Kick-off: small camera quadcopter

Our hobby-shop buyers want a first quadcopter with a live camera picture on the pilot's phone. Beginners fly it in living rooms and calm gardens, hit walls and land hard. We plan 100,000 a year.

Targets, ready to fly:
- Plan size up to 290 x 290 mm and height up to 50 mm, to fit the shallow retail box.
- Mass up to 125 g.
- 0.12 hours (about 7 minutes) of hovering flight on a charge.
- Full thrust at least 1.4 times the weight at 3.7 V, so that a beginner can climb out of trouble.
- Live picture of 640 x 480. Control to 80 m in the open, picture to 25 m.
- A bump into a flat wall at 1 m/s must not bring the blades to the wall.
- A landing that puts 20 N on one corner must leave it fit to fly.
- A jammed rotor must not burn out its drive.
- It must be visible from below at dusk.

Power comes from one 3.7 V lithium polymer cell, which the user takes out without tools and charges on our existing charger. That fixes the cell's connector: JST RCY, two pins at 2.5 mm pitch, with a plug housing 6 x 3.4 x 15 mm. The radio link is 2.4 GHz, to match our transmitter.

The aircraft alone, without transmitter and charger, should leave the factory at 14 dollars or less. Users must be able to change a broken propeller with a small screwdriver.

We are a toy maker: plastics moulding and hand assembly. Two limits count. Our small presses take tools with three side actions at most. The assembly line has one preset screwdriver type, so every change of screw costs a station.

**Design reasoning**

**What seven minutes in the air demands**

I budget 102 g, which is 1.0 N of weight, or 0.25 N a rotor in hover. Flight time and cost pull against each other here, and the propeller settles it. For the same thrust, the ideal hover power goes as one over the diameter. A 54 mm propeller would need twice the power of a 108 mm one, and so twice the cell. I take 108 mm blades on a 130 mm square, which leaves about 21 mm between neighbouring tips.

Such a propeller hovers at an estimated 5,600 rpm on 2.8 mN·m. Brushless motors could turn it directly, but each needs a three-phase controller, and the price aim rules them out. A brushed coreless motor, 8.5 x 20 mm, needs one transistor. It gives 0.9 mN·m lasting and 1.35 at peak, so direct drive reaches a third of the hover torque. One spur stage of 12 and 54 teeth, 4.5 to 1 at an assumed 86% efficiency, gives 0.9 x 4.5 x 0.86 = 3.5 mN·m lasting and 5.2 at peak.

At 3.7 V and full throttle I expect 7,100 rpm. Thrust and torque go with speed squared: (7,100 / 5,600)² = 1.6 times the weight, on 4.5 mN·m.

**Keeping a geared rotor under 50 mm**

A motor below its rotor shaft would stack a 20 mm can, a 21 mm bearing tower and a 12 mm hub: 53 mm before gears and feet. So the motor stands shaft down beside the tower, 9.9 mm inboard, and both gears lie in a shallow case at the foot. The craft is 44.4 mm high.

Two 3 x 6 x 2 mm ball bearings sit in the ends of the tower, 18.8 mm apart between centres. Lift passes from the propeller through its cross screw and the shaft into the gear's hub, which pushes up on the lower bearing's inner ring. The shaft is stainless tube, 3 mm with a 2 mm bore; solid rod would add 0.9 g a rotor. Pinion and gear are moulded in PA6 and acetal, and each is pressed on until the shaft meets the floor of a blind bore. That sets their height without a gauge.

**Four pods instead of one big frame**

A lower shell with all four towers moulded in saves joints. But the towers' slots face outward along four diagonals, which takes four side actions, and the presses allow three. Separate pods need one carrier tool with two slides, used four times a craft, and a broken corner can be replaced.

Each ABS carrier has an I-beam that reaches 17.6 mm into its arm. It presses onto a peg, and two screws 11.5 mm apart hold it. With 20 N on the foot, the moment at the outer screw is 20 x 34.4 = 690 N·mm. I estimate that the beam yields at about 30 N; this needs a test.

**Getting the cell out without tools**

Loading from the tail would hide the cell best, but the tail is 22 mm wide at its end and the chosen cell is 25 mm. The 750 mAh cell, 43 x 25 x 9 mm, therefore lies in a bay under the body. It sits 4.2 mm behind the centre, against the weight of the camera and its board.

The ABS door turns on two moulded trunnions and closes with a moulded hairpin latch, which a fingernail opens. Foam pads on the door press the cell to the bay's roof and leave it room to swell. A foam buffer in front and a flat bulkhead behind take its blow in a crash. The lead leaves by a notch and plugs from outside into a socket in the tail.

**Shells, screws and moulding**

At this volume every structural plastic piece is injection moulded. The two shells are ABS with 1.1 mm walls, painted silver. The lower shell uses exactly three slides, for the lens hole and the two hinge holes. One thread-forming screw, 1.4 x 6 mm, serves all 32 places, so the line keeps one driver. A dark polycarbonate canopy covers the status light's window.

**A wall, a ring and the blades**

Four separate half-ring guards would need a smaller tool, but each could swing round its tower. I make one closed polypropylene hoop with a collar on each tower, so it cannot turn. The ring reaches 61.4 mm from each rotor axis, and the blades sweep 54.3, which leaves 7.1 mm before a flat wall meets a blade. The collars rest on the carriers, and the motor caps keep them down.

**Flight control and picture on two boards**

The flight board lies above the cell on four silicone grommets, which keep gear vibration from its motion sensor. It switches the four motors and measures their current. When they take 2 A more than the throttle calls for, for 0.2 s, it stops them all. The video board lies ahead of it, next to the camera in the nose; the camera's own JPEG encoder lightens the processor's work. The lens hole flares by 30 degrees to stay out of the picture.

The control aerial leaves through the spine, and the video aerial lies in a front arm, well away from it. Motor leads run from the top of each can, under its cap and down the arm. Each arm also carries a 3 mm LED in a clear cover underneath. Light plugs have 0.8 mm pitch and motor plugs 1.2, so neither fits the other's socket.

**Building and repairing it**

Motor, bearings, shaft and gears go into each carrier first, and the gear cover closes it. Buffer, lights, camera and boards go into the lower shell, then the four pods. Leads are plugged in, and the upper shell is screwed on from below. The guard drops over the towers, then come caps and propellers. The cell and its door go in last. A propeller changes with one screw. The guard comes off after the propellers and caps.

**Check against the brief**

- Plan size: met, 253 x 259 mm over the guard's tabs, against 290 x 290.
- Height: met, 44.4 mm against 50.
- Mass: 102 g by estimate; to be tested by weighing the first build.
- Flight time: to be tested. 0.12 h x 5.1 A = 0.61 Ah, 82% of the cell, which leaves little for ageing.
- Thrust: 1.6 times the weight by estimate; to be tested.
- Picture: the camera runs at 640 x 480, but a live picture on the phone isn't shown yet. That and both ranges are to be tested.
- Radio: each aerial is about 30 mm long, a quarter wave at 2.4 GHz. The link must still be proved with your transmitter.
- Wall bump: 7.1 mm of clearance at rest; the ring's bending at 1 m/s is to be tested.
- 20 N landing: to be tested, against an estimated 30 N.
- Jammed rotor: open. A blocked motor draws 6 A at full throttle but about 2 A at a third, which the cut-off misses, though the motor bears only 1.4 A for long. The cut-off must trip at a lower current when the throttle is low, and then be tested.
- Visibility at dusk: four lights underneath; to be tested.
- Cell and charger: met on connector and voltage. The latch's opening force, about 5 N by estimate, is to be tested.
- Propeller change: met, one screw.
- Three side actions, one screw: met.
- Cost: not costed, so the 14 dollars stay open until parts, moulding and assembly are priced, before release. Brushed motors, one carrier tool for four pods and a single screw serve it.

Three further weak spots remain, and the first two need a change before release. The battery connector is rated for 3 A and carries 5.1 in hover and 9 at peak; the charger fixes it, and its contacts lie inside the tail, so its heating must be measured. Because it could burn a hand or set the cell alight, the cell needs a second plug, rated for at least 9 A, to feed the craft, and keeps the red one for the charger; the lead's notch and the tail's socket and opening must change to suit, and a clip under the tail must hold the red plug in flight. The guard's ring lies 0.7 mm below the blade tips, so it stops a wall but not a finger from above. The ring must rise level with the tips; the rotors stay open above, as is usual on toy quadcopters, so craft and box must warn against reaching in. There is no power switch: pulling the plug isolates the craft.

The model that follows has neither the second plug and its clip, the higher ring nor the lower cut-off yet, and I won't release it without these and the warning.

design.py (build123d, millimetres) builds the pieces and their assembly, and ends with product, the parts list, where each made piece names the folder of its shop programs. Its other words: bodies: what moves as one, the first standing still; joins: how the copies of a body hold; joints: a tree, each at 0 in the pose drawn; after: joints that move first; holds_by: the pair that keeps a setting, or hand, or load; lifted: off the floor for this move; stops: copies that meet at the end of a range; couples: gears, screws, belts and cables; cables: drawn only; order: each copy with the way it comes from, and how far; show: about six seconds of the product at work; limbs: a latch, tab or flap that bends as part of its piece; yearly: how many are made in a year; spec: the ratings, loads, sizes and flows of such a product; turn: leaves its place by turning; drives: what moves each axis; balances: it walks, flies, swims or balances. Part 1 of 2:

FILE: design.py
"""The nose points to -y; the craft's left side is +x."""
import functools
import math

from build123d import *


# ---------------------------------------------------------------- rotors
ROTOR_SPACING = 130
ROTOR_XY = ROTOR_SPACING / 2
ROTOR_RADIUS = ROTOR_XY * math.sqrt(2)
# name, side (x), end (y), hand (1 turns anticlockwise from above), blade angle
ROTORS = [("front left", 1, -1, -1, 27), ("front right", -1, -1, 1, -21), ("rear left", 1, 1, 1, 5), ("rear right", -1, 1, -1, 32)]

# ---------------------------------------------------------------- moulding and screws
DRAFT, BOSS_DRAFT, SHUT_OFF = 1, 0.6, 4
WALL, THIN_WALL = 1.1, 1.0
CORNER_R, ROOT_R = 0.6, 0.4  # between two walls, and at the root of a rib or boss
SCREW_D, SCREW_LENGTH = 1.4, 6  # one thread-forming screw serves everywhere
PILOT_D, CLEAR_D, HEAD_ROOM_D, TIP_ROOM = 1.1, 1.6, 3.3, 0.6
BOSS_D, WELL_D = 3.4, 5.4
PRESS, SLIP = 0.04, 0.1
KNURL_PRESS, KNURL_RISE = 0.01, 0.04  # a knurled shaft's plain size over its hole, and its ridges' height

# ---------------------------------------------------------------- body
SEAM = 22.5  # where the shells meet
NOSE_ROUND, TAIL_ROUND = 7, 4.5
# y, half width, top, bottom
FUSELAGE = [(-48, 5, 24.5, 13.5), (-37, 11, 28.5, 12), (-25, 15, 32.5, 11), (-10, 17.5, 36, 11), (8, 18.5, 38.5, 11), (22, 17.5, 38.5, 11), (35, 15.5, 36.5, 12.5), (48, 11, 33, 16)]
FUSELAGE_FULL = {1: 2.5, -1: 3}
# a pair of arms, from the front one through the waist to the rear one: outer edge, inner edge, top, bottom, place of the ridge
WING = [((41.5, -32), (32, -42), 28, 17.5, 0.47), ((36, -24), (23, -37.5), 28.7, 17, 0.42), ((31, -16), (11, -34), 29.6, 16, 0.34),
        ((27.5, -7.5), (3, -19), 30.6, 15, 0.34), ((26.5, 1), (2, 1), 31.3, 14.5, 0.36), ((28.5, 9.5), (4, 17), 31, 15, 0.42),
        ((33, 17), (15, 26.5), 30, 16, 0.5), ((38, 24.5), (25, 32.5), 29, 17, 0.52), ((42.5, 31.5), (33, 40), 28, 17.5, 0.5)]
ARM_END, ARM_HALF, ARM_HIGH, ARM_FULL = 61, 5.3, 4.8, 2.3
ROOT_BLEND = 4
CREST = [(20.3, -13.5, 29.9), (24.2, -22.1, 30), (30.5, -29.7, 29.1), (36.4, -36, 28.3), (41.2, -41.1, 27.2)]  # along the top of each front arm
CREST_HALF, CREST_FALL = 2.6, 1
CANOPY_EDGE = [(13.5, 9), (13.3, -3), (11.8, -16), (8.8, -27.5), (4.5, -35), (0, -37)]
CANOPY_NOTCH = [(12.7, 9), (9, 1), (5, -5.5), (0, -8)]
SUNK, CANOPY_PROUD, CANOPY_GAP, BEZEL = 0.8, 0.35, 0.1, 1
CANOPY_PEGS, CANOPY_PEG_D, CANOPY_PEG_DEPTH = [(0, -32), (0, -11.5)], 1.6, 3.2
CANOPY_WINDOW = (-21.5, 6, 7.5)  # y and half axes; the status light shines through
SCOOP = [(12, 16), (12, 30), (9, 42), (4.5, 43), (7, 30)]
SHELF = [(-40, 26), (-24, 28.6), (-8, 30.6), (11, 32.2), (14, 33.8), (26, 31.6), (46, 29.2)]  # y, z: where the wall behind canopy and scoops ends
GILL_COUNT, GILL_PITCH, GILL_Y, GILL_WIDTH = 5, 4, -4.5, 1.7
GILL_ARC = [(18, 0.3), (20.3, 0), (22.6, -1.2)]
EYE_ARC, EYE_WIDTH = [(10, -33.5), (8, -38), (5.3, -41.5)], 1.2
AERIAL_Y, AERIAL_D, AERIAL_RING_D, AERIAL_RING_TOP = 10.5, 2.2, 5, 39.2
CHIN_ARC, CHIN_WIDTH = [(10.2, -31), (9.2, -34.3), (7.9, -37.3)], 1.4
LENS_Z, LENS_HOLE_D = 18.2, 3.6
LENS_FLARE_Y, LENS_FLARE_DEPTH, LENS_FLARE = -46, 2.5, 30  # the hole's mouth opens out round the camera's view

# ---------------------------------------------------------------- inside the body
POD_SCREW_R, POD_PEG_R, ARM_SCREW_R = 57.5, 51.7, 46  # from the middle, along each arm
POD_SCREWS, POD_PEGS, ARM_SCREWS = ([(sx * r / math.sqrt(2), sy * r / math.sqrt(2)) for _, sx, sy, *_ in ROTORS] for r in (POD_SCREW_R, POD_PEG_R, ARM_SCREW_R))
POD_PEG_D, POD_PEG_TOP = 2, 24
BEAM_Z, BEAM_WIDTH, BEAM_FLANGE, BEAM_CHAMFER, BEAM_WEB, BEAM_BOSS_D = 19.7, 5.2, 1.6, 0.7, 2.2, 4.8  # each pod's beam, inside its arm
ARM_SEAT_Z, ARM_PILOT_TOP = BEAM_Z - THIN_WALL, 27.3
TAIL_X, TAIL_Y, TAIL_SEAT_Z, TAIL_SPIGOT_Z, TAIL_WELL_TOP, TAIL_PILOT_TOP = 6.6, 41, 22.5, 23.7, 24.5, 31.2
TAIL_SCREWS = [(TAIL_X, TAIL_Y), (-TAIL_X, TAIL_Y)]
LIGHTS = [(sx * 26.5, -27) if sy < 0 else (sx * 27, 25.5) for _, sx, sy, *_ in ROTORS]
LIGHT_COVER_D, LIGHT_SEAT_Z, LIGHT_FLANGE_D, LIGHT_DROP = 5.2, 19.7, 6.6, 4.1
LED_D, LED_FLANGE_D, LED_LENGTH, LED_LEGS = 3, 3.8, 5.16, 4
BELLY_Z, BAY_TOP, BAY_WIDTH, BAY_FRONT, BAY_REAR, BAY_CORNERS, BAY_FLARE = 8.8, 21.2, 26, -21, 34.3, (0.7, 1.2), 0.12
BAY_WALL, BAY_ROOF = WALL + 0.25, BAY_TOP + WALL
BAY_MERGE_Y = 24  # behind it the bay's roof lies level with the seam, and runs into the tail's wall
BATTERY_SIZE, BATTERY_Y = (25, 43, 9), 4.2
BATTERY_Z, BATTERY_REAR = BAY_TOP - BATTERY_SIZE[2], BATTERY_Y + BATTERY_SIZE[1] / 2
# soft foam leaves the cell 1 mm to swell, and takes its blow in a crash
PAD_SIZE, PAD_YS, BUFFER_SIZE, BUFFER_Z, FOAM_CORNER = (20, 8, 3), (-10, 19), (20, 7, 5), 17.1, 1.5
LEAD_WAY_X, LEAD_WAY_WIDTH, LEAD_NOTCH_Z = -9.9, 4.6, 12.6  # the cell's lead leaves the bay here
DOOR_THICK, DOOR_GAP, DOOR_OPEN = 1.3, 0.2, 103
DOOR_TOP, DOOR_HALF = BELLY_Z + DOOR_THICK, BAY_WIDTH / 2 + BAY_FLARE - DOOR_GAP
HINGE_Y, HINGE_Z, EAR_D, TRUNNION_D, TRUNNION_LENGTH, TRUNNION_PLAY = BAY_FRONT + 2.3, BELLY_Z + 1.9, 2.4, 1.5, 0.7, 0.2
DOOR_TILT = 7  # it goes in tilted, one trunnion first
# the latch is a hairpin that lets go at about 5 N; its legs meet before it is overstrained
LATCH_WIDTH, LATCH_THICK, LATCH_CROWN, LATCH_BEND_R, LATCH_FEET, LATCH_SWING = 12, 1.3, (30.75, 19), 1.85, (28.75, 33), 8
LATCH_BITE, BARB_Z, BARB_RAMP, LIP_WIDTH, LIP_END, LIP_NOTCH = 0.8, 11.7, 5.8, 5.4, 37.3, (6, 12)
LEDGE_Y, LEDGE_Z, LEDGE_WIDTH = BAY_REAR - 1, BARB_Z - 0.3, (LATCH_WIDTH - LIP_NOTCH[0]) / 2
LEDGE_X = (LATCH_WIDTH - LEDGE_WIDTH) / 2
# JST RCY: width, length and thickness of the cell's plug, and of the shroud and the wire end of the socket in the tail
RCY_PLUG, RCY_SHROUD, RCY_END, RCY_ENTERS, RCY_PITCH = (6, 15, 3.4), (7.5, 10, 4.2), (6, 8.5, 3.2), 8.5, 2.5
RCY_MOUTH_Y, RCY_TILT, PORT_WIDTH, PORT_Z = 45.8, 15, 6.4, (20.1, 24.3)
CHEEK_X, SOCKET_STOP_Y = (RCY_SHROUD[0] + THIN_WALL) / 2 + SLIP, BAY_REAR + 0.77  # the socket's cradle
CAMERA_BASE, CAMERA_DEPTH, CAMERA_Y, CAMERA_HOLDER_D, CAMERA_HOLDER, CAMERA_BARREL_D, CAMERA_BARREL = 8, 3, -40.4, 6.4, 1.8, 4.6, 4.4
BOARD_THICK, BOARD_POST_X, BOARD_POST_Z, BOARD_HALF = 0.8, 17.3, 23.3, 20.3
GROMMET_D, GROMMET_WAIST_D, GROMMET_FLANGE = 4.2, 2.8, 0.7  # drawn as fitted, with its flanges squeezed 12%
EYELET_D, EYELET_FLANGE_D, EYELET_WALL, EYELET_LENGTH = 1.9, 4, 0.2, BOARD_THICK + 2 * GROMMET_FLANGE
FLIGHT_Z = BOARD_POST_Z + GROMMET_FLANGE
FLIGHT_HOLES = [(sx * BOARD_POST_X, y) for y in (-8.3, 13.5) for sx in (1, -1)]
FLIGHT_OUTLINE = [(BOARD_HALF, -11.5), (BOARD_HALF, 16.5), (14.5, 27)]  # left half, front to rear
VIDEO_HOLES, VIDEO_REST = [(sx * BOARD_POST_X, -21) for sx in (1, -1)], (5, -13.8)
VIDEO_OUTLINE = [(9.8, -33.5), (9.8, -27), (17, -24.5), (BOARD_HALF, -24.5), (BOARD_HALF, -12.3)]
# Molex Pico-EZmate sockets on the flight board: x, y, turn (0: the lead leaves toward the nose)
MOTOR_SOCKETS = [(sx * 15.5, -1.8 if sy < 0 else 7, sx * 90) for _, sx, sy, *_ in ROTORS]
VIDEO_SOCKET = (0, -7.8, 0)
SOCKET_PITCH, SOCKET_BACK, SOCKET_MOUTH, SOCKET_HIGH, SOCKET_WALL = 1.2, 2, 2.5, 1.4, 0.5
# the lights have JST SUR sockets, so that neither their plugs nor the motors' fit the other's: x, y, turn (0: the solder tails point to the nose)
LIGHT_SOCKETS = [(sx * 11, -7.8, 180) if sy < 0 else (sx * 11.3, 18.1, -sx * 90) for _, sx, sy, *_ in ROTORS]
SUR_PITCH, SUR_SOCKET, SUR_PLUG, SUR_FLOOR = 0.8, (3.8, 2, 1.8), (2.4, 1.2, 1.9), 0.4
BATTERY_PADS = [(-9.6, 22.8), (-14.2, 22.8)]
FLIGHT_AERIAL_PAD, VIDEO_AERIAL_PAD = (4.5, 22.8), (-13.5, -14.3)
VIDEO_LEAD_PADS = [(7 + k * 3.6, -13.9) for k in range(3)]
RIBBON_SOCKET_Y = -28.5

# ---------------------------------------------------------------- pod (its x points away from the body, its origin is on the floor under the rotor)
MODULE, PINION_TEETH, GEAR_TEETH, PRESSURE_ANGLE, SHIFT, DEDENDUM, BACKLASH = 0.3, 12, 54, 20, 0.3, 1.4, 0.09
GEAR_RATIO = GEAR_TEETH / PINION_TEETH
MOTOR_X = -MODULE * (PINION_TEETH + GEAR_TEETH) / 2
MOTOR_D, MOTOR_LENGTH, MOTOR_SHAFT_D, MOTOR_SHAFT, MOTOR_Z = 8.5, 20, 1, 5.3, 12.5
GEAR_Z, GEAR_FACE, GEAR_HUB_Z, GEAR_HUB_D, GEAR_RIM_D, GEAR_HOLES = 7.7, 2.4, 6.6, 5.2, 13.4, 5
PINION_Z, PINION_FACE, LEAD_IN = 6.5, 4.2, 0.2
SHAFT_D, SHAFT_PLAY, SHAFT_BORE, SHAFT_Z, SHAFT_LENGTH, SHAFT_CHAMFER, KNURL_LENGTH, CROSS_HOLE_D = 3, 0.01, 2, 7.4, 35.2, 0.2, 3.5, 1.5
BEARING_D, BEARING_WIDTH, BEARING_RING_D, BALL_D, END_PLAY = 6, 2, 4.2, 0.8, 0.12  # MR63
CASE_R, CASE_NOSE_R, CASE_Z, DECK_UNDER, DECK_TOP = 11.5, 7.3, 7, 11.5, 12.9
DECK_WINDOWS, DECK_WINDOW_R, DECK_WINDOW_ARC = (0, 56, -56, 112, -112), (5.8, 9.4), 36
COVER_Z, COVER_SEAT_Z, COVER_SCREWS = 4.2, 5.5, [(-9.6, 6.2), (-9.6, -6.2)]
COVER_NOTCH_WIDTH, COVER_NOTCH_TOP, COVER_NOTCH_DEPTH = 3, 5.8, 1
COVER_TAB_WIDTH, COVER_TAB_HIGH, COVER_TAB_PLAY = 4, 0.9, 0.15
FOOT_D, FOOT_HIGH, FOOT_STEM_D = 5.4, 3.1, 3
TOWER_D, TOWER_BORE, TOWER_TOP = 8.6, 4.8, 32.3
SLOT_COUNT, SLOT_Z, SLOT_PITCH, SLOT_HIGH, SLOT_FLOOR_R, SLOT_X = 4, 16, 4, 1.6, 3.4, 1.2
SLEEVE_R, MOTOR_WINDOW = 5.5, (-11.5, 17.3, 3.4, 7)
FLANK_RIB_X, FLANK_RIB_HALF = -6.95, 5.9  # it runs up both flanks of sleeve and cap
SLEEVE_BORE, CRUSH_RIBS, CRUSH_D, CRUSH = MOTOR_D + 0.04, (60, 180, 300), 1, 0.09
POD_END = ARM_END - ROTOR_RADIUS
POD_SCREW_X, POD_PEG_X, ARM_SCREW_X = (r - ROTOR_RADIUS for r in (POD_SCREW_R, POD_PEG_R, ARM_SCREW_R))
BEAM_END, BEAM_TOP, BEAM_CROWN, BULKHEAD = ARM_SCREW_X - BEAM_WIDTH / 2, SEAM + ARM_HIGH - WALL - SLIP, (5, 2.2), 1.6
BRACKET = [(-26, 18.4), (-19.3, 16.3), (-16.4, 10)]
CAP_TOP, CAP_REAR, CAP_FRONT, CAP_EDGE_R, CAP_WALL = 34.9, -22.5, -4.45, 2.5, 1.05
CAP_VENTS, CAP_VENT_X, CAP_VENT_PITCH, CAP_VENT_WIDTH, CAP_VENT_Z = 4, -8.3, -2.8, 1.3, 32.3
CAP_WINDOWS, CAP_WINDOW_SIZE = [(-10, 28), (-13.3, 28), (-18.4, 28)], (2.2, 1.4)
CAP_SCREW_X, CAP_SEAT_Z, CAP_RIM_TOP = -26.3, 26, 27.7

# ---------------------------------------------------------------- propeller (its origin is the underside of its hub)
PROP_Z, HUB_D, HUB_HIGH, HUB_NOSE, CROSS_Z, CROSS_SEAT = TOWER_TOP + END_PLAY, 6.4, 12, 0.5, 4.1, 3
# along the blade, leading edge (y, z), trailing edge (y, z), thickness
BLADE = [(1.2, (2.6, 11), (-2.6, 10.2), 1.5), (6.5, (4.7, 11.5), (-7.7, 7.6), 1.35), (12, (5.5, 11.6), (-12.6, 4.8), 1.2), (54, (6, 10.6), (-6, 7.8), 1)]
BLADE_CAMBER, BLADE_EDGE = 0.05, 0.6

# ---------------------------------------------------------------- guard
GUARD_R, GUARD_Z, GUARD_WIDTH, GUARD_HIGH = 60.5, 38, 1.8, 2.4
DIP_Y, DIP_Z, DIP_KNEE = 89.5, 35.5, (11, 93.5)
COLLAR_SEAT_Z, COLLAR_HIGH, COLLAR_WALL, COLLAR_BORE, COLLAR_LAND, COLLAR_LUG = 17.2, 4.6, 1, TOWER_D + 0.25, 2, 4
STRUT_Z = 20
STRUT_LINE = [(5, STRUT_Z), (18, STRUT_Z), (32, 21.3), (44, 24.6), (53, 30), (59.8, 37.4)]
STRUT_WIDTH, STRUT_DEPTH = 1.6, (2.4, 1.6)
TAB_ANGLES, TAB_SIZE, DIP_TAB_SIZE, TAB_THICK = (-30, 30, 90), (18, 6, 4), (11, 7, 3), 1

UP = (Align.CENTER, Align.CENTER, Align.MIN)


# ================================================================ shared shapes
def level(z):
    return Plane.XY.offset(z)


def pin(x, y, z0, z1, d, draft=BOSS_DRAFT):
    """A round post that is d across at z0 and narrows toward z1 (widens with a negative draft)."""
    high = abs(z1 - z0)
    return Solid.make_cone(d / 2, d / 2 - high * math.tan(math.radians(draft)), high, Plane((x, y, z0), z_dir=(0, 0, z1 - z0))) if draft else \
        Solid.make_cylinder(d / 2, high, Plane((x, y, z0), z_dir=(0, 0, z1 - z0)))


def rib(x, y, z0, z1, length, width, draft=BOSS_DRAFT):
    """A block that is length by width at z0 and narrows toward z1 (widens with a negative draft)."""
    less = 2 * abs(z1 - z0) * math.tan(math.radians(draft))
    rims = [Wire.make_rect(length - k, width - k, Plane((x, y, z))) for z, k in ((z0, 0), (z1, less))]
    return Solid.make_loft(rims, ruled=True)


def arch(a, b, top, side, wall, full, ridge=0.5):
    """Half a section, standing on the seam between the plan points a and b. full: 2 is an ellipse, 3 nearly square."""
    base = SEAM - side * (0.5 + wall / 2)
    a, b, rise = Vector(*a, base), Vector(*b, base), Vector(0, 0, top - base)
    middle = a + (b - a) * ridge
    lean = [(middle - foot).normalized() * min(rise.length * math.tan(math.radians(2 * DRAFT)), (middle - foot).length / 4) for foot in (a, b)]
    points = []
    for k in range(13):
        out, up = abs(math.cos(k * math.pi / 12)), abs(math.sin(k * math.pi / 12))
        size = (out ** full + up ** full) ** (-1 / full)
        points.append(middle + ((a, b)[k > 6] - middle + lean[k > 6] * up * size) * out * size + rise * up * size)
    ways = [(rise + lean[0]) * (math.pi / 12), (rise + lean[1]) * (-math.pi / 12)]
    return Wire([Edge.make_spline(points, ways, parameters=list(range(13)), scale=False), Edge.make_line(b, a)])


def fuselage_at(y, column):
    """A column of FUSELAGE, on a smooth curve between its rows."""
    ys, values, last = [r[0] for r in FUSELAGE], [r[column] for r in FUSELAGE], len(FUSELAGE) - 1
    k = max(i for i in range(last) if ys[i] <= y or i == 0)
    slope = lambda i: (values[min(i + 1, last)] - values[max(i - 1, 0)]) / (ys[min(i + 1, last)] - ys[max(i - 1, 0)])
    step = ys[k + 1] - ys[k]
    t = (y - ys[k]) / step
    return (1 + 2 * t) * (1 - t) ** 2 * values[k] + t * (1 - t) ** 2 * step * slope(k) + t * t * (3 - 2 * t) * values[k + 1] + t * t * (t - 1) * step * slope(k + 1)


def half_of(solid, side, wall):
    """What lies above (1) or below (-1) the seam; a room reaches a little past it."""
    return solid.split(level(SEAM - side * wall / 3), Keep.TOP if side > 0 else Keep.BOTTOM)


@functools.cache
def fuselage(side, wall=0):
    """The upper (1) or lower (-1) half of the fuselage, made smaller by wall."""
    turns = [math.radians(a) for a in (8, 24, 40, 57, 73, 90)]
    front, rear = FUSELAGE[0][0] + NOSE_ROUND, FUSELAGE[-1][0] - TAIL_ROUND
    stations = [(front - (NOSE_ROUND - wall) * math.cos(t), math.sin(t)) for t in turns]
    stations += [(front + (rear - front) * (k / 16 - math.sin(k * math.pi / 8) / 14), 1) for k in range(1, 16)]
    stations += [(rear + (TAIL_ROUND - wall) * math.cos(t), math.sin(t)) for t in turns[::-1]]
    sections, column = [], 2 if side > 0 else 3
    for y, share in stations:
        inset = lambda c: wall * math.hypot(1, fuselage_at(y + 0.5, c) - fuselage_at(y - 0.5, c))
        half, high = (fuselage_at(y, 1) - inset(1)) * share, (abs(fuselage_at(y, column) - SEAM) - inset(column)) * share
        sections.append(arch((half, y), (-half, y), SEAM + side * high, side, wall, FUSELAGE_FULL[side]))
    return half_of(Solid.make_loft(sections), side, wall)


def wing(side, wall):
    """The upper or lower half of the left pair of arms, made smaller by wall."""
    def arm_end(end, past):
        middle, across = Vector(1, end).normalized() * (ARM_END + past), Vector(1, -end).normalized() * ARM_HALF
        return tuple(middle + across)[:2], tuple(middle - across)[:2], SEAM + ARM_HIGH, SEAM - ARM_HIGH, 0.5

    rows, sections = [arm_end(-1, 8), arm_end(-1, 0), *WING, arm_end(1, 0), arm_end(1, 8)], []
    for k, row in enumerate(rows):
        across, feet = (Vector(row[1]) - Vector(row[0])).normalized(), []
        for edge, way in ((0, 1), (1, -1)):
            run = (Vector(rows[min(k + 1, len(rows) - 1)][edge]) - Vector(rows[max(k - 1, 0)][edge])).normalized()
            feet.append(tuple(Vector(row[edge]) + across * (way * wall / max(abs(run.cross(across).Z), 0.6)))[:2])
        sections.append(arch(*feet, row[2 if side > 0 else 3] - side * wall, side, wall, ARM_FULL, row[4]))
    pair = half_of(Solid.make_loft(sections), side, wall)
    for end in (1, -1):
        out = Vector(1, end).normalized()
        pair = pair.split(Plane(out * (ARM_END + wall) + (0, 0, SEAM), z_dir=out + (0, 0, side * math.tan(math.radians(SHUT_OFF if wall else BOSS_DRAFT)))), Keep.BOTTOM)
    return pair


@functools.cache
def skin(side, wall=0):
    """Fuselage and arms as one solid: the outside of a shell, or with wall the room in it."""
    left = wing(side, wall)
    whole = fuselage(side, wall).fuse(left, left.mirror(Plane.YZ)).solid()
    roots = [e for e in whole.edges() if e.length > 30 and e.bounding_box().size.Z > 1]
    return whole.fillet(ROOT_BLEND + wall, roots)


def upright(sketch):
    """A plan outline, drawn up through the upper shell."""
    return [Solid.extrude(face.moved(Pos(0, 0, SEAM + 1)), (0, 0, 20)) for face in sketch.faces()]


def canopy_outline(grow=0):
    """The shield in plan, larger by grow."""
    def beside(half, way):
        curve = Edge.make_spline([Vector(p) for p in half + [(-x, y) for x, y in half[-2::-1]]])
        points = [curve @ (k / 16) + (curve % (k / 16)).rotate(Axis.Z, way * 90) * grow for k in range(17)]
        return [points[0] - (curve % 0) * grow, *points[1:-1], points[-1] + (curve % 1) * grow]

    with BuildSketch() as outline:
        with BuildLine():
            edge, notch = Spline(beside(CANOPY_EDGE, 1)), Spline(beside(CANOPY_NOTCH, -1))
            Line(edge @ 0, notch @ 0)
            Line(edge @ 1, notch @ 1)
        make_face()
    return outline.sketch


def scoop_outlines(grow=0):
    with BuildSketch() as outline:
        with BuildLine():
            outer, inner = ThreePointArc(SCOOP[:3]), ThreePointArc(SCOOP[3], SCOOP[4], (SCOOP[0][0] - 1, SCOOP[0][1]))
            Line(outer @ 1, inner @ 0)
            Line(inner @ 1, outer @ 0)
        make_face()
        if grow:
            offset(amount=grow)
        mirror(about=Plane.YZ)
    return outline.sketch


def sunk_panels(grow, depth):
    """What the canopy's seat and the two tail scoops take from the upper skin."""
    return [p.cut(fuselage(1, depth)) for p in upright(canopy_outline(CANOPY_GAP + grow)) + upright(scoop_outlines(grow))]


def panel_backing(thick):
    """The wall behind the canopy's seat and the scoops. On the steep flanks it ends in a level shelf, which leaves it no feather edge."""
    with BuildPart() as under:
        with BuildSketch(Plane.YZ.shift_origin((0, 0, THIN_WALL - thick))):
            Polygon((SHELF[-1][0], SEAM), *SHELF[::-1], (SHELF[0][0], SEAM), align=None)
        extrude(amount=ARM_END, both=True)
    return [panel.cut(under.part) for panel in sunk_panels(thick, SUNK + thick)]


def bay_block(grow, z0, z1, draft, rear=BAY_REAR):
    """The battery bay's outline, larger by grow at z0 and narrowing toward z1."""
    less = abs(z1 - z0) * math.tan(math.radians(draft))
    with BuildPart() as block:
        for z, more in ((z0, grow), (z1, grow - less)):
            with BuildSketch(level(z)):
                with Locations((0, (BAY_FRONT + rear) / 2)):
                    Rectangle(BAY_WIDTH + 2 * more, rear - BAY_FRONT + 2 * more)
                for end, radius in zip((0, -1), BAY_CORNERS):
                    fillet(vertices().group_by(Axis.Y)[end], radius + more)
        loft(ruled=True)
    return block.part


def tail_port():
    """The opening for the cell's plug, half of it in each shell."""
    return rib(0, RCY_MOUTH_Y + TAIL_ROUND - 1, *PORT_Z, PORT_WIDTH, 2 * TAIL_ROUND, 0)


def port_rim(side):
    """The upper (1) or lower (-1) half of the low rim round that opening."""
    return rib(0, FUSELAGE[-1][0] - 1.5, SEAM, PORT_Z[side > 0] + side * THIN_WALL, PORT_WIDTH + 2 * THIN_WALL, 3)


def socket_face(y, side, thick):
    """The height at y of the battery socket's upper (1) or lower (-1) face, where it is so thick, with a little play."""
    tilt = math.radians(RCY_TILT)
    return SEAM + (RCY_MOUTH_Y - y) * math.tan(tilt) + side * (thick + SLIP / 2) / 2 / math.cos(tilt)


def pod_arm(side, x0, x1, wall=0):
    """Half of the arm's section, carried on along the pod."""
    section = arch((x0, ARM_HALF - wall), (x0, wall - ARM_HALF), SEAM + side * (ARM_HIGH - wall), side, wall, ARM_FULL)
    return half_of(Solid.extrude(Face(section), (x1 - x0, 0, 0)), side, wall)


def case_outline(inset=0):
    """The gear case in plan: round the main gear, drawn out round the pinion."""
    slant = math.acos((CASE_R - CASE_NOSE_R) / MOTOR_X)
    big, small = CASE_R - inset, CASE_NOSE_R - inset
    a = [(big * math.cos(slant), s * big * math.sin(slant)) for s in (1, -1)]
    b = [(MOTOR_X + small * math.cos(slant), s * small * math.sin(slant)) for s in (1, -1)]
    with BuildSketch() as outline:
        with BuildLine():
            ThreePointArc(a[0], (big, 0), a[1])
            Line(a[1], b[1])
            ThreePointArc(b[1], (MOTOR_X - small, 0), b[0])
            Line(b[0], a[0])
        make_face()
    return outline.sketch


def case_block(inset, z0, z1, draft):
    """The gear case's outline, smaller by inset at z0 and narrowing toward z1."""
    less = abs(z1 - z0) * math.tan(math.radians(draft))
    return Solid.make_loft([(Pos(0, 0, z) * case_outline(k)).wire() for z, k in ((z0, inset), (z1, inset + less))], ruled=True)


def deck_windows():
    """The windows over the main gear, as the posts that form them."""
    with BuildPart() as posts:
        with BuildSketch(level(DECK_UNDER - 0.5)):
            for angle in DECK_WINDOWS:
                ends = [[Vector(r, 0).rotate(Axis.Z, angle + k * DECK_WINDOW_ARC / 2) for k in (-1, 0, 1)] for r in DECK_WINDOW_R]
                with BuildLine():
                    ThreePointArc(ends[0])
                    ThreePointArc(ends[1])
                    Line(ends[0][0], ends[1][0])
                    Line(ends[0][2], ends[1][2])
                make_face()
            fillet(vertices(), 0.7)
        extrude(amount=DECK_TOP - DECK_UNDER + 0.6)
    return posts.part


def cap_hood(wall=0):
    """The hood over the motor, made smaller by wall; its slotted roof is a little thicker."""
    z0 = SEAM - wall / 3
    high = CAP_TOP - 1.15 * wall - z0
    with BuildPart() as hood:
        for z, less, rake in ((z0, wall, 0), (z0 + high, wall + high * math.tan(math.radians(BOSS_DRAFT)), 1.2)):
            with BuildSketch(level(z)):
                with Locations(((CAP_REAR + rake + CAP_FRONT) / 2, 0)):
                    RectangleRounded(CAP_FRONT - CAP_REAR - rake - 2 * less, 2 * (SLEEVE_R - less), SLEEVE_R - 1 - less)
        loft(ruled=True)
        fillet(faces().sort_by(Axis.Z)[-1].edges(), CAP_EDGE_R - wall)
    return hood.part


def tooth_outline(teeth, shift):
    """An involute spur gear with one tooth on +x."""
    pitch_r, angle = MODULE * teeth / 2, math.radians(PRESSURE_ANGLE)
    base_r, root_r, tip_r = pitch_r * math.cos(angle), pitch_r + MODULE * (shift - DEDENDUM), pitch_r + MODULE * min(1 + shift, 1.1)
    involute = lambda r: math.tan(math.acos(base_r / r)) - math.acos(base_r / r)
    half = lambda r: (MODULE * (math.pi / 2 + 2 * shift * math.tan(angle)) - BACKLASH / 2) / (2 * pitch_r) + involute(pitch_r) - involute(max(r, base_r))
    at = lambda r, a: (r * math.cos(a), r * math.sin(a))
    start = max(root_r, base_r)
    with BuildSketch() as outline:
        with BuildLine():
            for k in range(teeth):
                a = k * math.tau / teeth
                for s in (-1, 1):
                    ThreePointArc([at(r, a + s * half(r)) for r in (start, (start + tip_r) / 2, tip_r)])
                    if start > root_r:
                        Line(at(root_r, a + s * half(start)), at(start, a + s * half(start)))
                Line(at(tip_r, a - half(tip_r)), at(tip_r, a + half(tip_r)))
                Line(at(root_r, a + half(start)), at(root_r, a + math.tau / teeth - half(start)))
        make_face()
    return outline.sketch


def blade_line(row, lift=0):
    """Points across the blade from its leading edge: the camber line, or with lift 1 or -1 its upper or lower face."""
    x, (y0, z0), (y1, z1), thick = row
    chord, points = math.hypot(y1 - y0, z1 - z0), []
    for t in (0, 0.15, 0.35, 0.6, 0.8, 1):
        swell = math.sin(math.pi * t ** 0.8) ** 0.5 if 0 < t < 1 else 0
        camber = BLADE_CAMBER * chord * 4 * t * (1 - t)
        points.append(Vector(x, y0 + (y1 - y0) * t, z0 + (z1 - z0) * t + camber + lift * (BLADE_EDGE + (thick - BLADE_EDGE) * swell) * chord / abs(y1 - y0) / 2))
    return points


def blade_section(row):
    upper, lower = blade_line(row, 1), blade_line(row, -1)
    return Wire([Edge.make_spline(upper), Edge.make_line(upper[-1], lower[-1]), Edge.make_spline(lower[::-1]), Edge.make_line(lower[0], upper[0])])


def dip_path():
    """The guard's centre line between the two rear arcs."""
    reach = GUARD_R / math.sqrt(2)
    half = [Vector(ROTOR_XY - reach, ROTOR_XY + reach, GUARD_Z), Vector(*DIP_KNEE, (GUARD_Z + DIP_Z) / 2 - 0.1)]
    points = half + [Vector(0, DIP_Y, DIP_Z)] + [Vector(-p.X, p.Y, p.Z) for p in half[::-1]]
    step = (half[1] - half[0]).length
    return Edge.make_spline(points, [Vector(-1, -1).normalized() * step, Vector(-1, 1).normalized() * step], parameters=list(range(5)), scale=False)


def board_outline(left_half):
    with BuildSketch() as outline:
        Polygon(*left_half, *[(-x, y) for x, y in left_half[::-1]], align=None)
        fillet(vertices(), 1)
    return outline.sketch


# ================================================================ body
def crest():
    """The low ridge along the left front arm; it fades into the skin at both ends."""
    points, sections = [Vector(p) for p in CREST], []
    for k, apex in enumerate(points):
        run = points[min(k + 1, len(points) - 1)] - points[max(k - 1, 0)]
        across, fall = Vector(run.Y, -run.X).normalized() * CREST_HALF, Vector(0, 0, CREST_FALL)
        sections.append(Wire.make_polygon([apex, apex + across - fall, apex - fall * 2, apex - across - fall]))
    return Solid.make_loft(sections)


def make_upper_shell():
    bosses = [(x, y, BEAM_Z + BEAM_FLANGE, ARM_PILOT_TOP) for x, y in ARM_SCREWS] + [(x, y, TAIL_SPIGOT_Z, TAIL_PILOT_TOP) for x, y in TAIL_SCREWS]
    with BuildPart() as room:
        add(skin(1, WALL))
        add(panel_backing(THIN_WALL), mode=Mode.SUBTRACT)
        # screw bosses, and the ribs that hold down the camera and the battery socket
        posts = [pin(x, y, z, 40, BOSS_D, -BOSS_DRAFT) for x, y, z, _ in bosses]
        posts.append(rib(0, CAMERA_Y + CAMERA_DEPTH / 2, LENS_Z + CAMERA_BASE / 2 + 0.1, 30, 4, THIN_WALL, -BOSS_DRAFT))
        add(posts, mode=Mode.SUBTRACT)
        add(rib(0, TAIL_Y, socket_face(TAIL_Y - THIN_WALL / 2, 1, RCY_SHROUD[2]), 40, 2 * TAIL_X, THIN_WALL, -BOSS_DRAFT), mode=Mode.SUBTRACT)
    with BuildPart() as shell:
        add(skin(1))
        add([crest(), crest().mirror(Plane.YZ), port_rim(1)])
        add(upright(canopy_outline(CANOPY_GAP + BEZEL))[0] & fuselage(1, -CANOPY_PROUD))
        add(sunk_panels(0, SUNK), mode=Mode.SUBTRACT)
        add(pin(0, AERIAL_Y, AERIAL_RING_TOP, AERIAL_RING_TOP - 1.2, AERIAL_RING_D, -20))
        add(room, mode=Mode.SUBTRACT)
        add([p.split(level(SEAM), Keep.BOTTOM) for p in posts if p.bounding_box().min.Z < SEAM])
        add([pin(x, y, z, top, PILOT_D) for x, y, z, top in bosses], mode=Mode.SUBTRACT)
        add(tail_port(), mode=Mode.SUBTRACT)
        # gills and eye slots
        with BuildSketch(level(SEAM + 1.5)):
            with Locations(*[(0, GILL_Y + k * GILL_PITCH) for k in range(GILL_COUNT)]):
                SlotArc(Edge.make_three_point_arc(*GILL_ARC), GILL_WIDTH)
            SlotArc(Edge.make_three_point_arc(*EYE_ARC), EYE_WIDTH)
            mirror(about=Plane.YZ)
            with Locations((0, AERIAL_Y)):
                Circle(AERIAL_D / 2)
            with Locations((0, CANOPY_WINDOW[0])):
                Ellipse(*CANOPY_WINDOW[1:])
            with Locations(*CANOPY_PEGS):
                Circle(CANOPY_PEG_D / 2 + 0.1)
        extrude(amount=20, mode=Mode.SUBTRACT)
    return shell.part


def make_canopy():
    with BuildPart() as canopy:
        add(upright(canopy_outline()))
        add(fuselage(1, -CANOPY_PROUD), mode=Mode.INTERSECT)
        add(fuselage(1, SUNK - 0.05), mode=Mode.SUBTRACT)
        add([pin(x, y, fuselage_at(y, 2) - 0.4, fuselage_at(y, 2) - CANOPY_PEG_DEPTH, CANOPY_PEG_D) for x, y in CANOPY_PEGS])
    return canopy.part


def ledge_windows():
    """Over each latch ledge the bay's roof is open."""
    with BuildPart() as windows:
        for z in (LEDGE_Z, SEAM):
            back, lean = ((z - LEDGE_Z) * math.tan(math.radians(angle)) for angle in (BOSS_DRAFT, SHUT_OFF))
            with BuildSketch(level(z)):
                with Locations((LEDGE_X, BAY_REAR + BAY_FLARE + back)):
                    Rectangle(LEDGE_WIDTH + 0.05 + 2 * lean, BAY_REAR + BAY_FLARE - LEDGE_Y + 0.02 + back + lean, align=(Align.CENTER, Align.MAX))
        loft(ruled=True)
        mirror(about=Plane.YZ)
    return windows.solids()


def lens_flare():
    """The cone that opens the mouth of the lens hole."""
    more = LENS_FLARE_DEPTH * math.tan(math.radians(LENS_FLARE))
    return Solid.make_cone(LENS_HOLE_D / 2, LENS_HOLE_D / 2 + more, LENS_FLARE_DEPTH, Plane.XZ.shift_origin((0, 0, LENS_Z)).offset(-LENS_FLARE_Y))


def screw_seats():
    """Where the heads of the pod screws and of the shell screws bear: x, y, z."""
    return [(x, y, ARM_SEAT_Z) for x, y in POD_SCREWS + ARM_SCREWS] + [(x, y, TAIL_SEAT_Z) for x, y in TAIL_SCREWS]


def round_roots(radius, under=BAY_TOP):
    """Fillets the edges that the last feature left, where they reach below a height."""
    fillet([e for e in edges(Select.NEW) if e.bounding_box().min.Z < under], radius)


def board_posts():
    return [pin(x, y, BOARD_POST_Z, BELLY_Z, BOSS_D, -BOSS_DRAFT) for x, y in FLIGHT_HOLES + VIDEO_HOLES]


def tail_wells():
    return [pin(x, y, TAIL_WELL_TOP, BELLY_Z, WELL_D, -BOSS_DRAFT) for x, y in TAIL_SCREWS]


def socket_cheeks():
    return [rib(s * CHEEK_X, (SOCKET_STOP_Y + TAIL_Y) / 2, TAIL_WELL_TOP, BELLY_Z, THIN_WALL, TAIL_Y - SOCKET_STOP_Y, -BOSS_DRAFT) for s in (1, -1)]


def front_room():
    """The room in the lower shell's nose and arms, and over the bay."""
    through_tail = 2 * BAY_REAR
    with BuildPart() as walls:
        add(bay_block(BAY_WALL, BELLY_Z, BAY_ROOF, BOSS_DRAFT, through_tail))
        fillet(faces().sort_by(Axis.Z)[-1].edges(), CORNER_R + WALL)
        add(bay_block(BAY_WALL, BELLY_Z, SEAM + 1, BOSS_DRAFT, through_tail).split(Plane.XZ.offset(-BAY_MERGE_Y), Keep.BOTTOM))
    with BuildPart() as cradle:
        add(rib(0, CAMERA_Y + (CAMERA_DEPTH + THIN_WALL) / 2, LENS_Z + 1.5, BELLY_Z, CAMERA_BASE + 2 * (THIN_WALL + SLIP), CAMERA_DEPTH + THIN_WALL + 2 * SLIP, -BOSS_DRAFT))
        fillet([e for e in edges() if e.bounding_box().size.Z > 1], ROOT_R)
    with BuildPart() as room:
        add(skin(-1, WALL))
        add(walls, mode=Mode.SUBTRACT)
        round_roots(CORNER_R)
        # board posts, the lights' wells, the pods' pegs, the screws' wells, the posts' ties, and the camera's cradle
        add(board_posts(), mode=Mode.SUBTRACT)
        round_roots(ROOT_R)
        add([pin(x, y, LIGHT_SEAT_Z, BELLY_Z, LIGHT_COVER_D + 2 * THIN_WALL, -BOSS_DRAFT) for x, y in LIGHTS], mode=Mode.SUBTRACT)
        round_roots(ROOT_R)
        add([pin(x, y, BELLY_Z, POD_PEG_TOP, POD_PEG_D, 0) for x, y in POD_PEGS], mode=Mode.SUBTRACT)
        round_roots(ROOT_R)
        add([pin(x, y, BEAM_Z, BELLY_Z, WELL_D, -BOSS_DRAFT) for x, y in POD_SCREWS + ARM_SCREWS], mode=Mode.SUBTRACT)
        add([rib(math.copysign(BAY_WIDTH / 2 + 2, x), y, BAY_TOP - 0.8, BELLY_Z, 3, THIN_WALL, -BOSS_DRAFT) for x, y in FLIGHT_HOLES + VIDEO_HOLES], mode=Mode.SUBTRACT)
        add(cradle, mode=Mode.SUBTRACT)
        round_roots(ROOT_R)
        # the camera stands on a seat between two cheeks, and is glued to the wall behind it
        add(rib(0, CAMERA_Y + (CAMERA_DEPTH - 0.6) / 2, LENS_Z - CAMERA_BASE / 2, BAY_TOP, CAMERA_BASE + SLIP, CAMERA_DEPTH + 0.62, -BOSS_DRAFT))
    return room.part


def tail_room():
    """The room behind the bay, round the battery socket's cradle."""
    with BuildPart() as room:
        add(fuselage(-1, WALL))
        split(bisect_by=Plane((0, SOCKET_STOP_Y + THIN_WALL / 2, TAIL_WELL_TOP), z_dir=(0, 1, math.tan(math.radians(BOSS_DRAFT)))))
        fillet(faces().sort_by(Axis.Y)[0].edges().sort_by(Axis.Z)[0], CORNER_R)
        # two cheeks run back to the screws' wells, and a rib between these is the cradle's floor
        add(socket_cheeks(), mode=Mode.SUBTRACT)
        round_roots(ROOT_R)
        add(tail_wells(), mode=Mode.SUBTRACT)
        add(rib(0, TAIL_Y, socket_face(TAIL_Y + THIN_WALL / 2, -1, RCY_SHROUD[2]), BELLY_Z, 2 * TAIL_X, THIN_WALL, -BOSS_DRAFT), mode=Mode.SUBTRACT)
        round_roots(ROOT_R)
    return room.part


def battery_bay():
    """The room for the cell, its lead and the door's latch."""
    divider = LEAD_WAY_X + (LEAD_WAY_WIDTH + THIN_WALL) / 2 + 0.1
    with BuildPart() as bay:
        add(bay_block(BAY_FLARE, BELLY_Z, BAY_TOP, BOSS_DRAFT))
        # a flat bulkhead behind the cell, which also stops the shut door, and a wall between lead and latch
        add(rib((divider + BAY_WIDTH / 2) / 2, BATTERY_REAR + THIN_WALL / 2 + 0.12, DOOR_TOP, BAY_ROOF, BAY_WIDTH / 2 - divider + THIN_WALL, THIN_WALL, -BOSS_DRAFT), mode=Mode.SUBTRACT)
        add(rib(divider, (BATTERY_REAR + BAY_REAR + THIN_WALL) / 2 + 0.12, DOOR_TOP, BAY_ROOF, THIN_WALL, BAY_REAR - BATTERY_REAR + THIN_WALL, -BOSS_DRAFT), mode=Mode.SUBTRACT)
        corners = [e for e in edges() if e.center().Z > DOOR_TOP + 1 and abs(e.bounding_box().min.Z - DOOR_TOP) < SLIP]
        fillet([e for face in faces().group_by(Axis.Z)[-1] for e in face.edges()] + corners, CORNER_R)
        # the latch's two ledges
        add([rib(s * LEDGE_X, LEDGE_Y + 1, DOOR_TOP, LEDGE_Z + 0.05, LEDGE_WIDTH, 2, 0) for s in (1, -1)], mode=Mode.SUBTRACT)
    return bay.part


def make_lower_shell():
    rooms, bay = [front_room(), tail_room()], battery_bay()
    with BuildPart() as shell:
        add(skin(-1))
        add(bay_block(BAY_WALL, SEAM - 3, BELLY_Z, BOSS_DRAFT))
        round_roots(CORNER_R)
        add(port_rim(-1))
        add(rooms, mode=Mode.SUBTRACT)
        add([p.split(level(SEAM), Keep.TOP) for p in board_posts() + tail_wells() + socket_cheeks()])
        add([pin(s * VIDEO_REST[0], VIDEO_REST[1], BOARD_POST_Z, BAY_ROOF - 0.2, 1.6, -BOSS_DRAFT) for s in (1, -1)])
        # each pod is pressed onto a peg, which holds it until its screws are in
        for x, y in POD_PEGS:
            add([pin(x, y, SEAM, POD_PEG_TOP - 0.5, POD_PEG_D, 0), pin(x, y, POD_PEG_TOP - 0.5, POD_PEG_TOP, POD_PEG_D, 30)])
        # a stop behind the socket's shroud takes the push of the plug
        add(rib(0, SOCKET_STOP_Y, TAIL_WELL_TOP, SEAM, 2 * CHEEK_X + THIN_WALL, THIN_WALL, -BOSS_DRAFT))
        add(rib(0, SOCKET_STOP_Y, socket_face(SOCKET_STOP_Y + THIN_WALL / 2, -1, RCY_END[2]), TAIL_WELL_TOP + 1, RCY_END[0] + 2 * SLIP, 2 * THIN_WALL, -DRAFT), mode=Mode.SUBTRACT)
        add(tail_port(), mode=Mode.SUBTRACT)
        add(bay, mode=Mode.SUBTRACT)
        with BuildSketch(level(BELLY_Z)):
            SlotArc(Edge.make_three_point_arc(*CHIN_ARC), CHIN_WIDTH)
            mirror(about=Plane.YZ)
        extrude(amount=SEAM - BELLY_Z - 1, mode=Mode.SUBTRACT)
        add(ledge_windows(), mode=Mode.SUBTRACT)
        # notches in the bay's rear wall, for the latch's lip and for the cell's lead
        add([rib(x, BAY_REAR + 0.5, z, BELLY_Z, width, 3, -DRAFT) for x, width, z in ((0, *LIP_NOTCH), (LEAD_WAY_X, LEAD_WAY_WIDTH, LEAD_NOTCH_Z))], mode=Mode.SUBTRACT)
        add([pin(x, y, z, BELLY_Z, HEAD_ROOM_D, -BOSS_DRAFT) for x, y, z in screw_seats()], mode=Mode.SUBTRACT)
        add([pin(x, y, z, z + 2, CLEAR_D, 0) for x, y, z in screw_seats()], mode=Mode.SUBTRACT)
        add([pin(x, y, TAIL_SPIGOT_Z, TAIL_WELL_TOP, BOSS_D + 0.15, -8) for x, y in TAIL_SCREWS], mode=Mode.SUBTRACT)
        add([pin(x, y, BOARD_POST_Z, BOARD_POST_Z + BOARD_THICK - SCREW_LENGTH - TIP_ROOM, PILOT_D) for x, y in FLIGHT_HOLES + VIDEO_HOLES], mode=Mode.SUBTRACT)
        add([pin(x, y, LIGHT_SEAT_Z, BELLY_Z, LIGHT_COVER_D, 0) for x, y in LIGHTS], mode=Mode.SUBTRACT)
        with BuildSketch(Plane.XZ.offset(CAMERA_BARREL - CAMERA_Y - 1.5)):
            with Locations((0, LENS_Z)):
                Circle(LENS_HOLE_D / 2)
        extrude(amount=10, mode=Mode.SUBTRACT)
        with BuildSketch(Plane.YZ):
            with Locations((HINGE_Y, HINGE_Z)):
                Circle((TRUNNION_D + TRUNNION_PLAY) / 2)
        extrude(amount=BAY_WIDTH, both=True, mode=Mode.SUBTRACT)
        add(lens_flare(), mode=Mode.SUBTRACT)
    return shell.part


def latch_profile(inset):
    """The side view of the latch's hairpin, smaller by inset."""
    crown, r = Vector(LATCH_CROWN), LATCH_BEND_R - inset
    with BuildSketch(Plane.YZ) as profile:
        with BuildLine():
            ThreePointArc(crown + (r, 0), crown + (0, r), crown - (r, 0))
            Polyline(crown - (r, 0), (LATCH_FEET[0] + inset, BELLY_Z), (LATCH_FEET[1] - inset, BELLY_Z), crown + (r, 0))
        make_face()
    return profile.sketch


def latch_front():
    """The latch's outline from behind, drawn along the door; it narrows above the barbs."""
    less = (BAY_TOP - BARB_Z) * math.tan(math.radians(SHUT_OFF))
    half = [(LATCH_WIDTH / 2, BELLY_Z), (LATCH_WIDTH / 2, BARB_Z), (LATCH_WIDTH / 2 - less, BAY_TOP)]
    with BuildPart() as block:
        with BuildSketch(Plane.XZ):
            Polygon(*half, *[(-x, z) for x, z in half[::-1]], align=None)
        extrude(amount=-2 * LIP_END)
    return block.part


def make_battery_door():
    rear, tip, drop = BAY_REAR + BAY_FLARE - DOOR_GAP - 0.1, LEDGE_Y + LATCH_BITE, HINGE_Z - BELLY_Z
    with BuildPart() as barbs:
        with BuildSketch(Plane.YZ):
            root = LATCH_FEET[1] - LATCH_THICK / 2
            Polygon((root, BARB_Z), (tip, BARB_Z), (tip - 0.05, BARB_Z + 0.6), (root + 0.2, BARB_Z + BARB_RAMP), align=None)
        extrude(amount=LATCH_WIDTH, both=True)
        add(rib(0, tip, BARB_Z, BAY_TOP, LIP_NOTCH[0] + 2 * SLIP, 6, -DRAFT), mode=Mode.SUBTRACT)
    with BuildPart() as latch:
        extrude(latch_profile(0), LATCH_WIDTH, both=True)
        add(barbs)
        add(latch_front(), mode=Mode.INTERSECT)
        extrude(latch_profile(LATCH_THICK), LATCH_WIDTH, both=True, mode=Mode.SUBTRACT)
        # a lip, flush with the belly, that a nail pushes forward and pulls down
        with BuildSketch(level(BELLY_Z)):
            with Locations((0, LIP_END)):
                Rectangle(LIP_WIDTH, LIP_END - LATCH_FEET[1] + LATCH_THICK / 2, align=(Align.CENTER, Align.MAX))
            fillet(vertices().group_by(Axis.Y)[-1], 1)
        extrude(amount=DOOR_THICK)
    with BuildPart() as hinge:
        # an ear, and a trunnion with a ramped end: the first is laid into its hole, and the second snaps past the bay's wall
        with BuildSketch(Plane.YZ.offset(DOOR_HALF)):
            with Locations((HINGE_Y, HINGE_Z)):
                Circle(EAR_D / 2)
                Polygon((-EAR_D / 2, 0), (-EAR_D / 2 - 0.05, -DOOR_THICK), (EAR_D / 2 + 0.05, -DOOR_THICK), (EAR_D / 2, 0), align=None)
        extrude(amount=-EAR_D)
        with BuildSketch(Plane.YZ.offset(DOOR_HALF)):
            with Locations((HINGE_Y, HINGE_Z)):
                Circle(TRUNNION_D / 2)
        extrude(amount=TRUNNION_LENGTH)
        split(bisect_by=Plane((DOOR_HALF + TRUNNION_LENGTH, HINGE_Y, HINGE_Z), z_dir=(-3, 0, -2)))
    with BuildPart() as door:
        with BuildSketch(level(BELLY_Z)):
            with Locations((0, rear)):
                Rectangle(2 * DOOR_HALF, rear - HINGE_Y, align=(Align.CENTER, Align.MAX))
            fillet(vertices().group_by(Axis.Y)[-1], BAY_CORNERS[1])
            with Locations((0, LATCH_FEET[0] + LATCH_THICK / 2)):
                Rectangle(LATCH_WIDTH + 2 * THIN_WALL, 10, align=(Align.CENTER, Align.MIN), mode=Mode.SUBTRACT)
        extrude(amount=DOOR_THICK)
        # the heel is round about the hinge
        with BuildSketch(Plane.YZ):
            with Locations((HINGE_Y, HINGE_Z)):
                Circle(drop)
            with Locations((HINGE_Y, BELLY_Z)):
                Rectangle(drop - 0.5, DOOR_THICK, align=(Align.MAX, Align.MIN), mode=Mode.INTERSECT)
        extrude(amount=DOOR_HALF, both=True)
        add([latch.part, hinge.part, hinge.part.mirror(Plane.YZ)])
    return door.part


def make_foam(width, length, thick):
    with BuildPart() as foam:
        with BuildSketch():
            RectangleRounded(width, length, FOAM_CORNER)
        extrude(amount=thick)
    return foam.part


def make_battery_pad():
    # two press the cell against the bay's roof, and pop the door when it is unlatched
    return make_foam(*PAD_SIZE)


def make_battery_buffer():
    # between the cell and the bay's flat front wall
    return make_foam(*BUFFER_SIZE)


def make_light_cover():
    # origin under the flange; the whole piece
    with BuildPart() as cover:
        Cylinder(LIGHT_FLANGE_D / 2, THIN_WALL + 0.2, align=UP)
        add(pin(0, 0, 0, -LIGHT_DROP, LIGHT_COVER_D - SLIP, 0))
        fillet(edges().sort_by(Axis.Z)[0], 1.6)
        with BuildSketch(Plane.XZ):
            with Locations((0, THIN_WALL - LIGHT_DROP)):
                RectangleRounded(LED_D + SLIP, 10, 1, align=(Align.CENTER, Align.MIN))
            split(bisect_by=Plane.YZ)
        revolve(axis=Axis.Z, mode=Mode.SUBTRACT)
    return cover.part

def make_board(left_half, holes, hole_d):
    with BuildPart() as board:
        with BuildSketch():
            add(board_outline(left_half))
            with Locations(*holes):
                Circle(hole_d / 2, mode=Mode.SUBTRACT)
        extrude(amount=BOARD_THICK)
    return board.part


def make_flight_board():
    return make_board(FLIGHT_OUTLINE, FLIGHT_HOLES, GROMMET_WAIST_D)


def make_video_board():
    return make_board(VIDEO_OUTLINE, VIDEO_HOLES, CLEAR_D)


# ================================================================ pod
def make_motor_carrier():
    fall, floor = CASE_R * 2 * math.tan(math.radians(DRAFT)), SEAM - ARM_HIGH + 0.6
    with BuildPart() as carrier:
        # gear case; its deck falls to both sides
        add(case_block(0, CASE_Z, DECK_TOP + 1, DRAFT))
        with BuildSketch(Plane.YZ):
            Polygon((-2 * CASE_R, 0), (2 * CASE_R, 0), (2 * CASE_R, DECK_TOP - fall), (0, DECK_TOP), (-2 * CASE_R, DECK_TOP - fall), align=None)
        extrude(amount=2 * CASE_R, both=True, mode=Mode.INTERSECT)
        chamfer([e for e in edges() if e.center().Z > DECK_UNDER and abs(e.center().Y) > 1], 0.6)
        # tower, motor sleeve, the web between them, and the half arm with its bracket
        add([pin(0, 0, DECK_UNDER, TOWER_TOP - 0.4, TOWER_D, 0), pin(0, 0, TOWER_TOP - 0.4, TOWER_TOP, TOWER_D, 30)])
        add(pin(MOTOR_X, 0, DECK_UNDER, SEAM, 2 * SLEEVE_R, 0))
        # the sleeve is open toward the tower above the seat of the guard's collar
        with Locations((FLANK_RIB_X + WALL / 2, 0, COLLAR_SEAT_Z)):
            Box(-FLANK_RIB_X - WALL / 2 - TOWER_D / 2 - 0.05, 2 * SLEEVE_R, SEAM - COLLAR_SEAT_Z, align=(Align.MIN, Align.CENTER, Align.MIN), mode=Mode.SUBTRACT)
        with Locations((MOTOR_X / 2, 0, DECK_UNDER)):
            Box(-MOTOR_X, 4.4, COLLAR_SEAT_Z - DECK_UNDER, align=UP)
        with Locations((FLANK_RIB_X, 0, DECK_UNDER)):
            Box(WALL, 2 * FLANK_RIB_HALF, SEAM - DECK_UNDER, align=UP)
        add(pod_arm(-1, POD_END, MOTOR_X))
        with BuildSketch(Plane.XZ):
            SlotArc(Edge.make_three_point_arc(*BRACKET), WALL)
        extrude(amount=2.6, both=True)
        with BuildSketch(Plane.XZ):
            with BuildLine():
                ThreePointArc(BRACKET)
                Polyline(BRACKET[2], (MOTOR_X - 4, BRACKET[2][1]), (MOTOR_X - 4, BEAM_Z), (BRACKET[0][0], BEAM_Z), BRACKET[0])
            make_face()
        extrude(amount=THIN_WALL / 2, both=True)
        # wire channel, with the boss for the cap's screw
        channel = pod_arm(-1, POD_END - 1, MOTOR_X, WALL).cut(pin(MOTOR_X, 0, 0, CAP_TOP, 2 * SLEEVE_R - 0.4, 0))
        add(channel, mode=Mode.SUBTRACT)
        add(pin(CAP_SCREW_X, 0, CAP_SEAT_Z - WALL, floor, BOSS_D, -BOSS_DRAFT))
        # an I-beam reaches into the arm and carries the landing load; its web runs on through a bulkhead to the sleeve
        add(pod_arm(-1, POD_END, POD_END + BULKHEAD))
        with BuildPart():
            with BuildSketch(level(BEAM_Z)):
                with Locations((BEAM_END, 0)):
                    Rectangle(POD_END - BEAM_END, BEAM_WIDTH, align=(Align.MIN, Align.CENTER))
                fillet(vertices().group_by(Axis.X)[0], 2)
            extrude(amount=BEAM_FLANGE)
            chamfer(edges().group_by(Axis.Z)[0].sort_by(Axis.X)[:-1], BEAM_CHAMFER)
        with BuildPart():
            add(pod_arm(1, POD_PEG_X - BEAM_BOSS_D / 2 - 0.3, POD_END + BULKHEAD, WALL + SLIP).split(level(BEAM_TOP - BEAM_CROWN[1])))
            Box(-3 * POD_END, BEAM_CROWN[0], 2 * CAP_TOP, mode=Mode.INTERSECT)
        with BuildPart():
            with BuildSketch(Plane.XZ):
                start, under, shoulder, sleeve = ARM_SCREW_X + BOSS_D / 2 + 0.3, BEAM_Z + BEAM_FLANGE / 2, CAP_SEAT_Z - WALL - 0.2, MOTOR_X - SLEEVE_R + 0.5
                Polygon((start, under), (start + 0.2, SEAM + 1), (POD_PEG_X - BEAM_BOSS_D / 2, BEAM_TOP - 0.4), (POD_END + BULKHEAD, BEAM_TOP - 0.4), (POD_END + BULKHEAD + 0.2, shoulder),
                        (CAP_SCREW_X + 2, shoulder), (sleeve, BEAM_Z), (sleeve, floor), (POD_END + 0.3, floor), (POD_END + 0.3, under), align=None)
            extrude(amount=BEAM_WEB, both=True)
            add(rib(POD_END, 0, BEAM_TOP, CASE_Z, -2 * POD_END, BEAM_WEB - 0.1, -BOSS_DRAFT), mode=Mode.INTERSECT)
        add([pin(x, 0, z, BEAM_TOP - 1, BEAM_BOSS_D, 0) for x, z in ((POD_SCREW_X, BEAM_Z), (POD_PEG_X, BEAM_Z + BEAM_CHAMFER))])
        add([pin(POD_SCREW_X, 0, BEAM_Z, CAP_TOP, PILOT_D, -BOSS_DRAFT), pin(ARM_SCREW_X, 0, BEAM_Z, SEAM, CLEAR_D, 0)], mode=Mode.SUBTRACT)
        # the shell's round peg crushes the flats of a hexagonal hole
        with BuildSketch(level(BEAM_Z)):
            with Locations((POD_PEG_X, 0)):
                RegularPolygon((POD_PEG_D - CRUSH) / 2, 6, major_radius=False)
        extrude(amount=BEAM_TOP - BEAM_Z, mode=Mode.SUBTRACT)
        add(pin(CAP_SCREW_X, 0, CAP_SEAT_Z - WALL, CAP_SEAT_Z - SCREW_LENGTH - TIP_ROOM, PILOT_D), mode=Mode.SUBTRACT)
        # room for the gears, round the cover's two bosses
        add(case_block(WALL, CASE_Z, DECK_UNDER, DRAFT).cut(*[pin(x, y, CASE_Z, DECK_TOP, BOSS_D + 0.2, -BOSS_DRAFT) for x, y in COVER_SCREWS]), mode=Mode.SUBTRACT)
        add([pin(x, y, CASE_Z, COVER_SEAT_Z + SCREW_LENGTH + TIP_ROOM, PILOT_D) for x, y in COVER_SCREWS], mode=Mode.SUBTRACT)
        add(deck_windows(), mode=Mode.SUBTRACT)
        # bores: MR63 seats at both ends of the tower, and the 8520 motor's seat
        add(pin(0, 0, TOWER_TOP, DECK_UNDER, TOWER_BORE + 0.2), mode=Mode.SUBTRACT)
        for z, way in ((DECK_UNDER, 1), (TOWER_TOP, -1)):
            add([pin(0, 0, z, z + way * BEARING_WIDTH, BEARING_D - PRESS, 0), pin(0, 0, z, z + way * 0.35, BEARING_D + 0.6, 45)], mode=Mode.SUBTRACT)
        add([pin(MOTOR_X, 0, SEAM, MOTOR_Z, SLEEVE_BORE, 0), pin(MOTOR_X, 0, SEAM, SEAM - 0.6, SLEEVE_BORE + 0.4, 26), pin(MOTOR_X, 0, MOTOR_Z, CASE_Z, 4.6, 0)], mode=Mode.SUBTRACT)
        # three ribs that the motor crushes
        with BuildSketch(level(MOTOR_Z)):
            with Locations(*[Vector(MOTOR_X, 0) + Vector((MOTOR_D - CRUSH + CRUSH_D) / 2, 0).rotate(Axis.Z, angle) for angle in CRUSH_RIBS]):
                Circle(CRUSH_D / 2)
        extrude(amount=SEAM - MOTOR_Z - 1)
        # slots in the tower
        with BuildPart(mode=Mode.SUBTRACT):
            with BuildSketch(Plane.XZ):
                with Locations(*[(SLOT_FLOOR_R, SLOT_Z + k * SLOT_PITCH) for k in range(SLOT_COUNT)]):
                    Polygon((0, -SLOT_HIGH / 2), (2, -SLOT_HIGH / 2 - 0.2), (2, SLOT_HIGH / 2 + 0.2), (0, SLOT_HIGH / 2), align=None)
            revolve(axis=Axis.Z)
            split(bisect_by=Plane.YZ.offset(SLOT_X))
        # windows that show the motor
        with BuildSketch(Plane.XZ):
            with Locations(MOTOR_WINDOW[:2]):
                RectangleRounded(*MOTOR_WINDOW[2:], 0.6)
        extrude(amount=SLEEVE_R, both=True, mode=Mode.SUBTRACT)
    return carrier.part
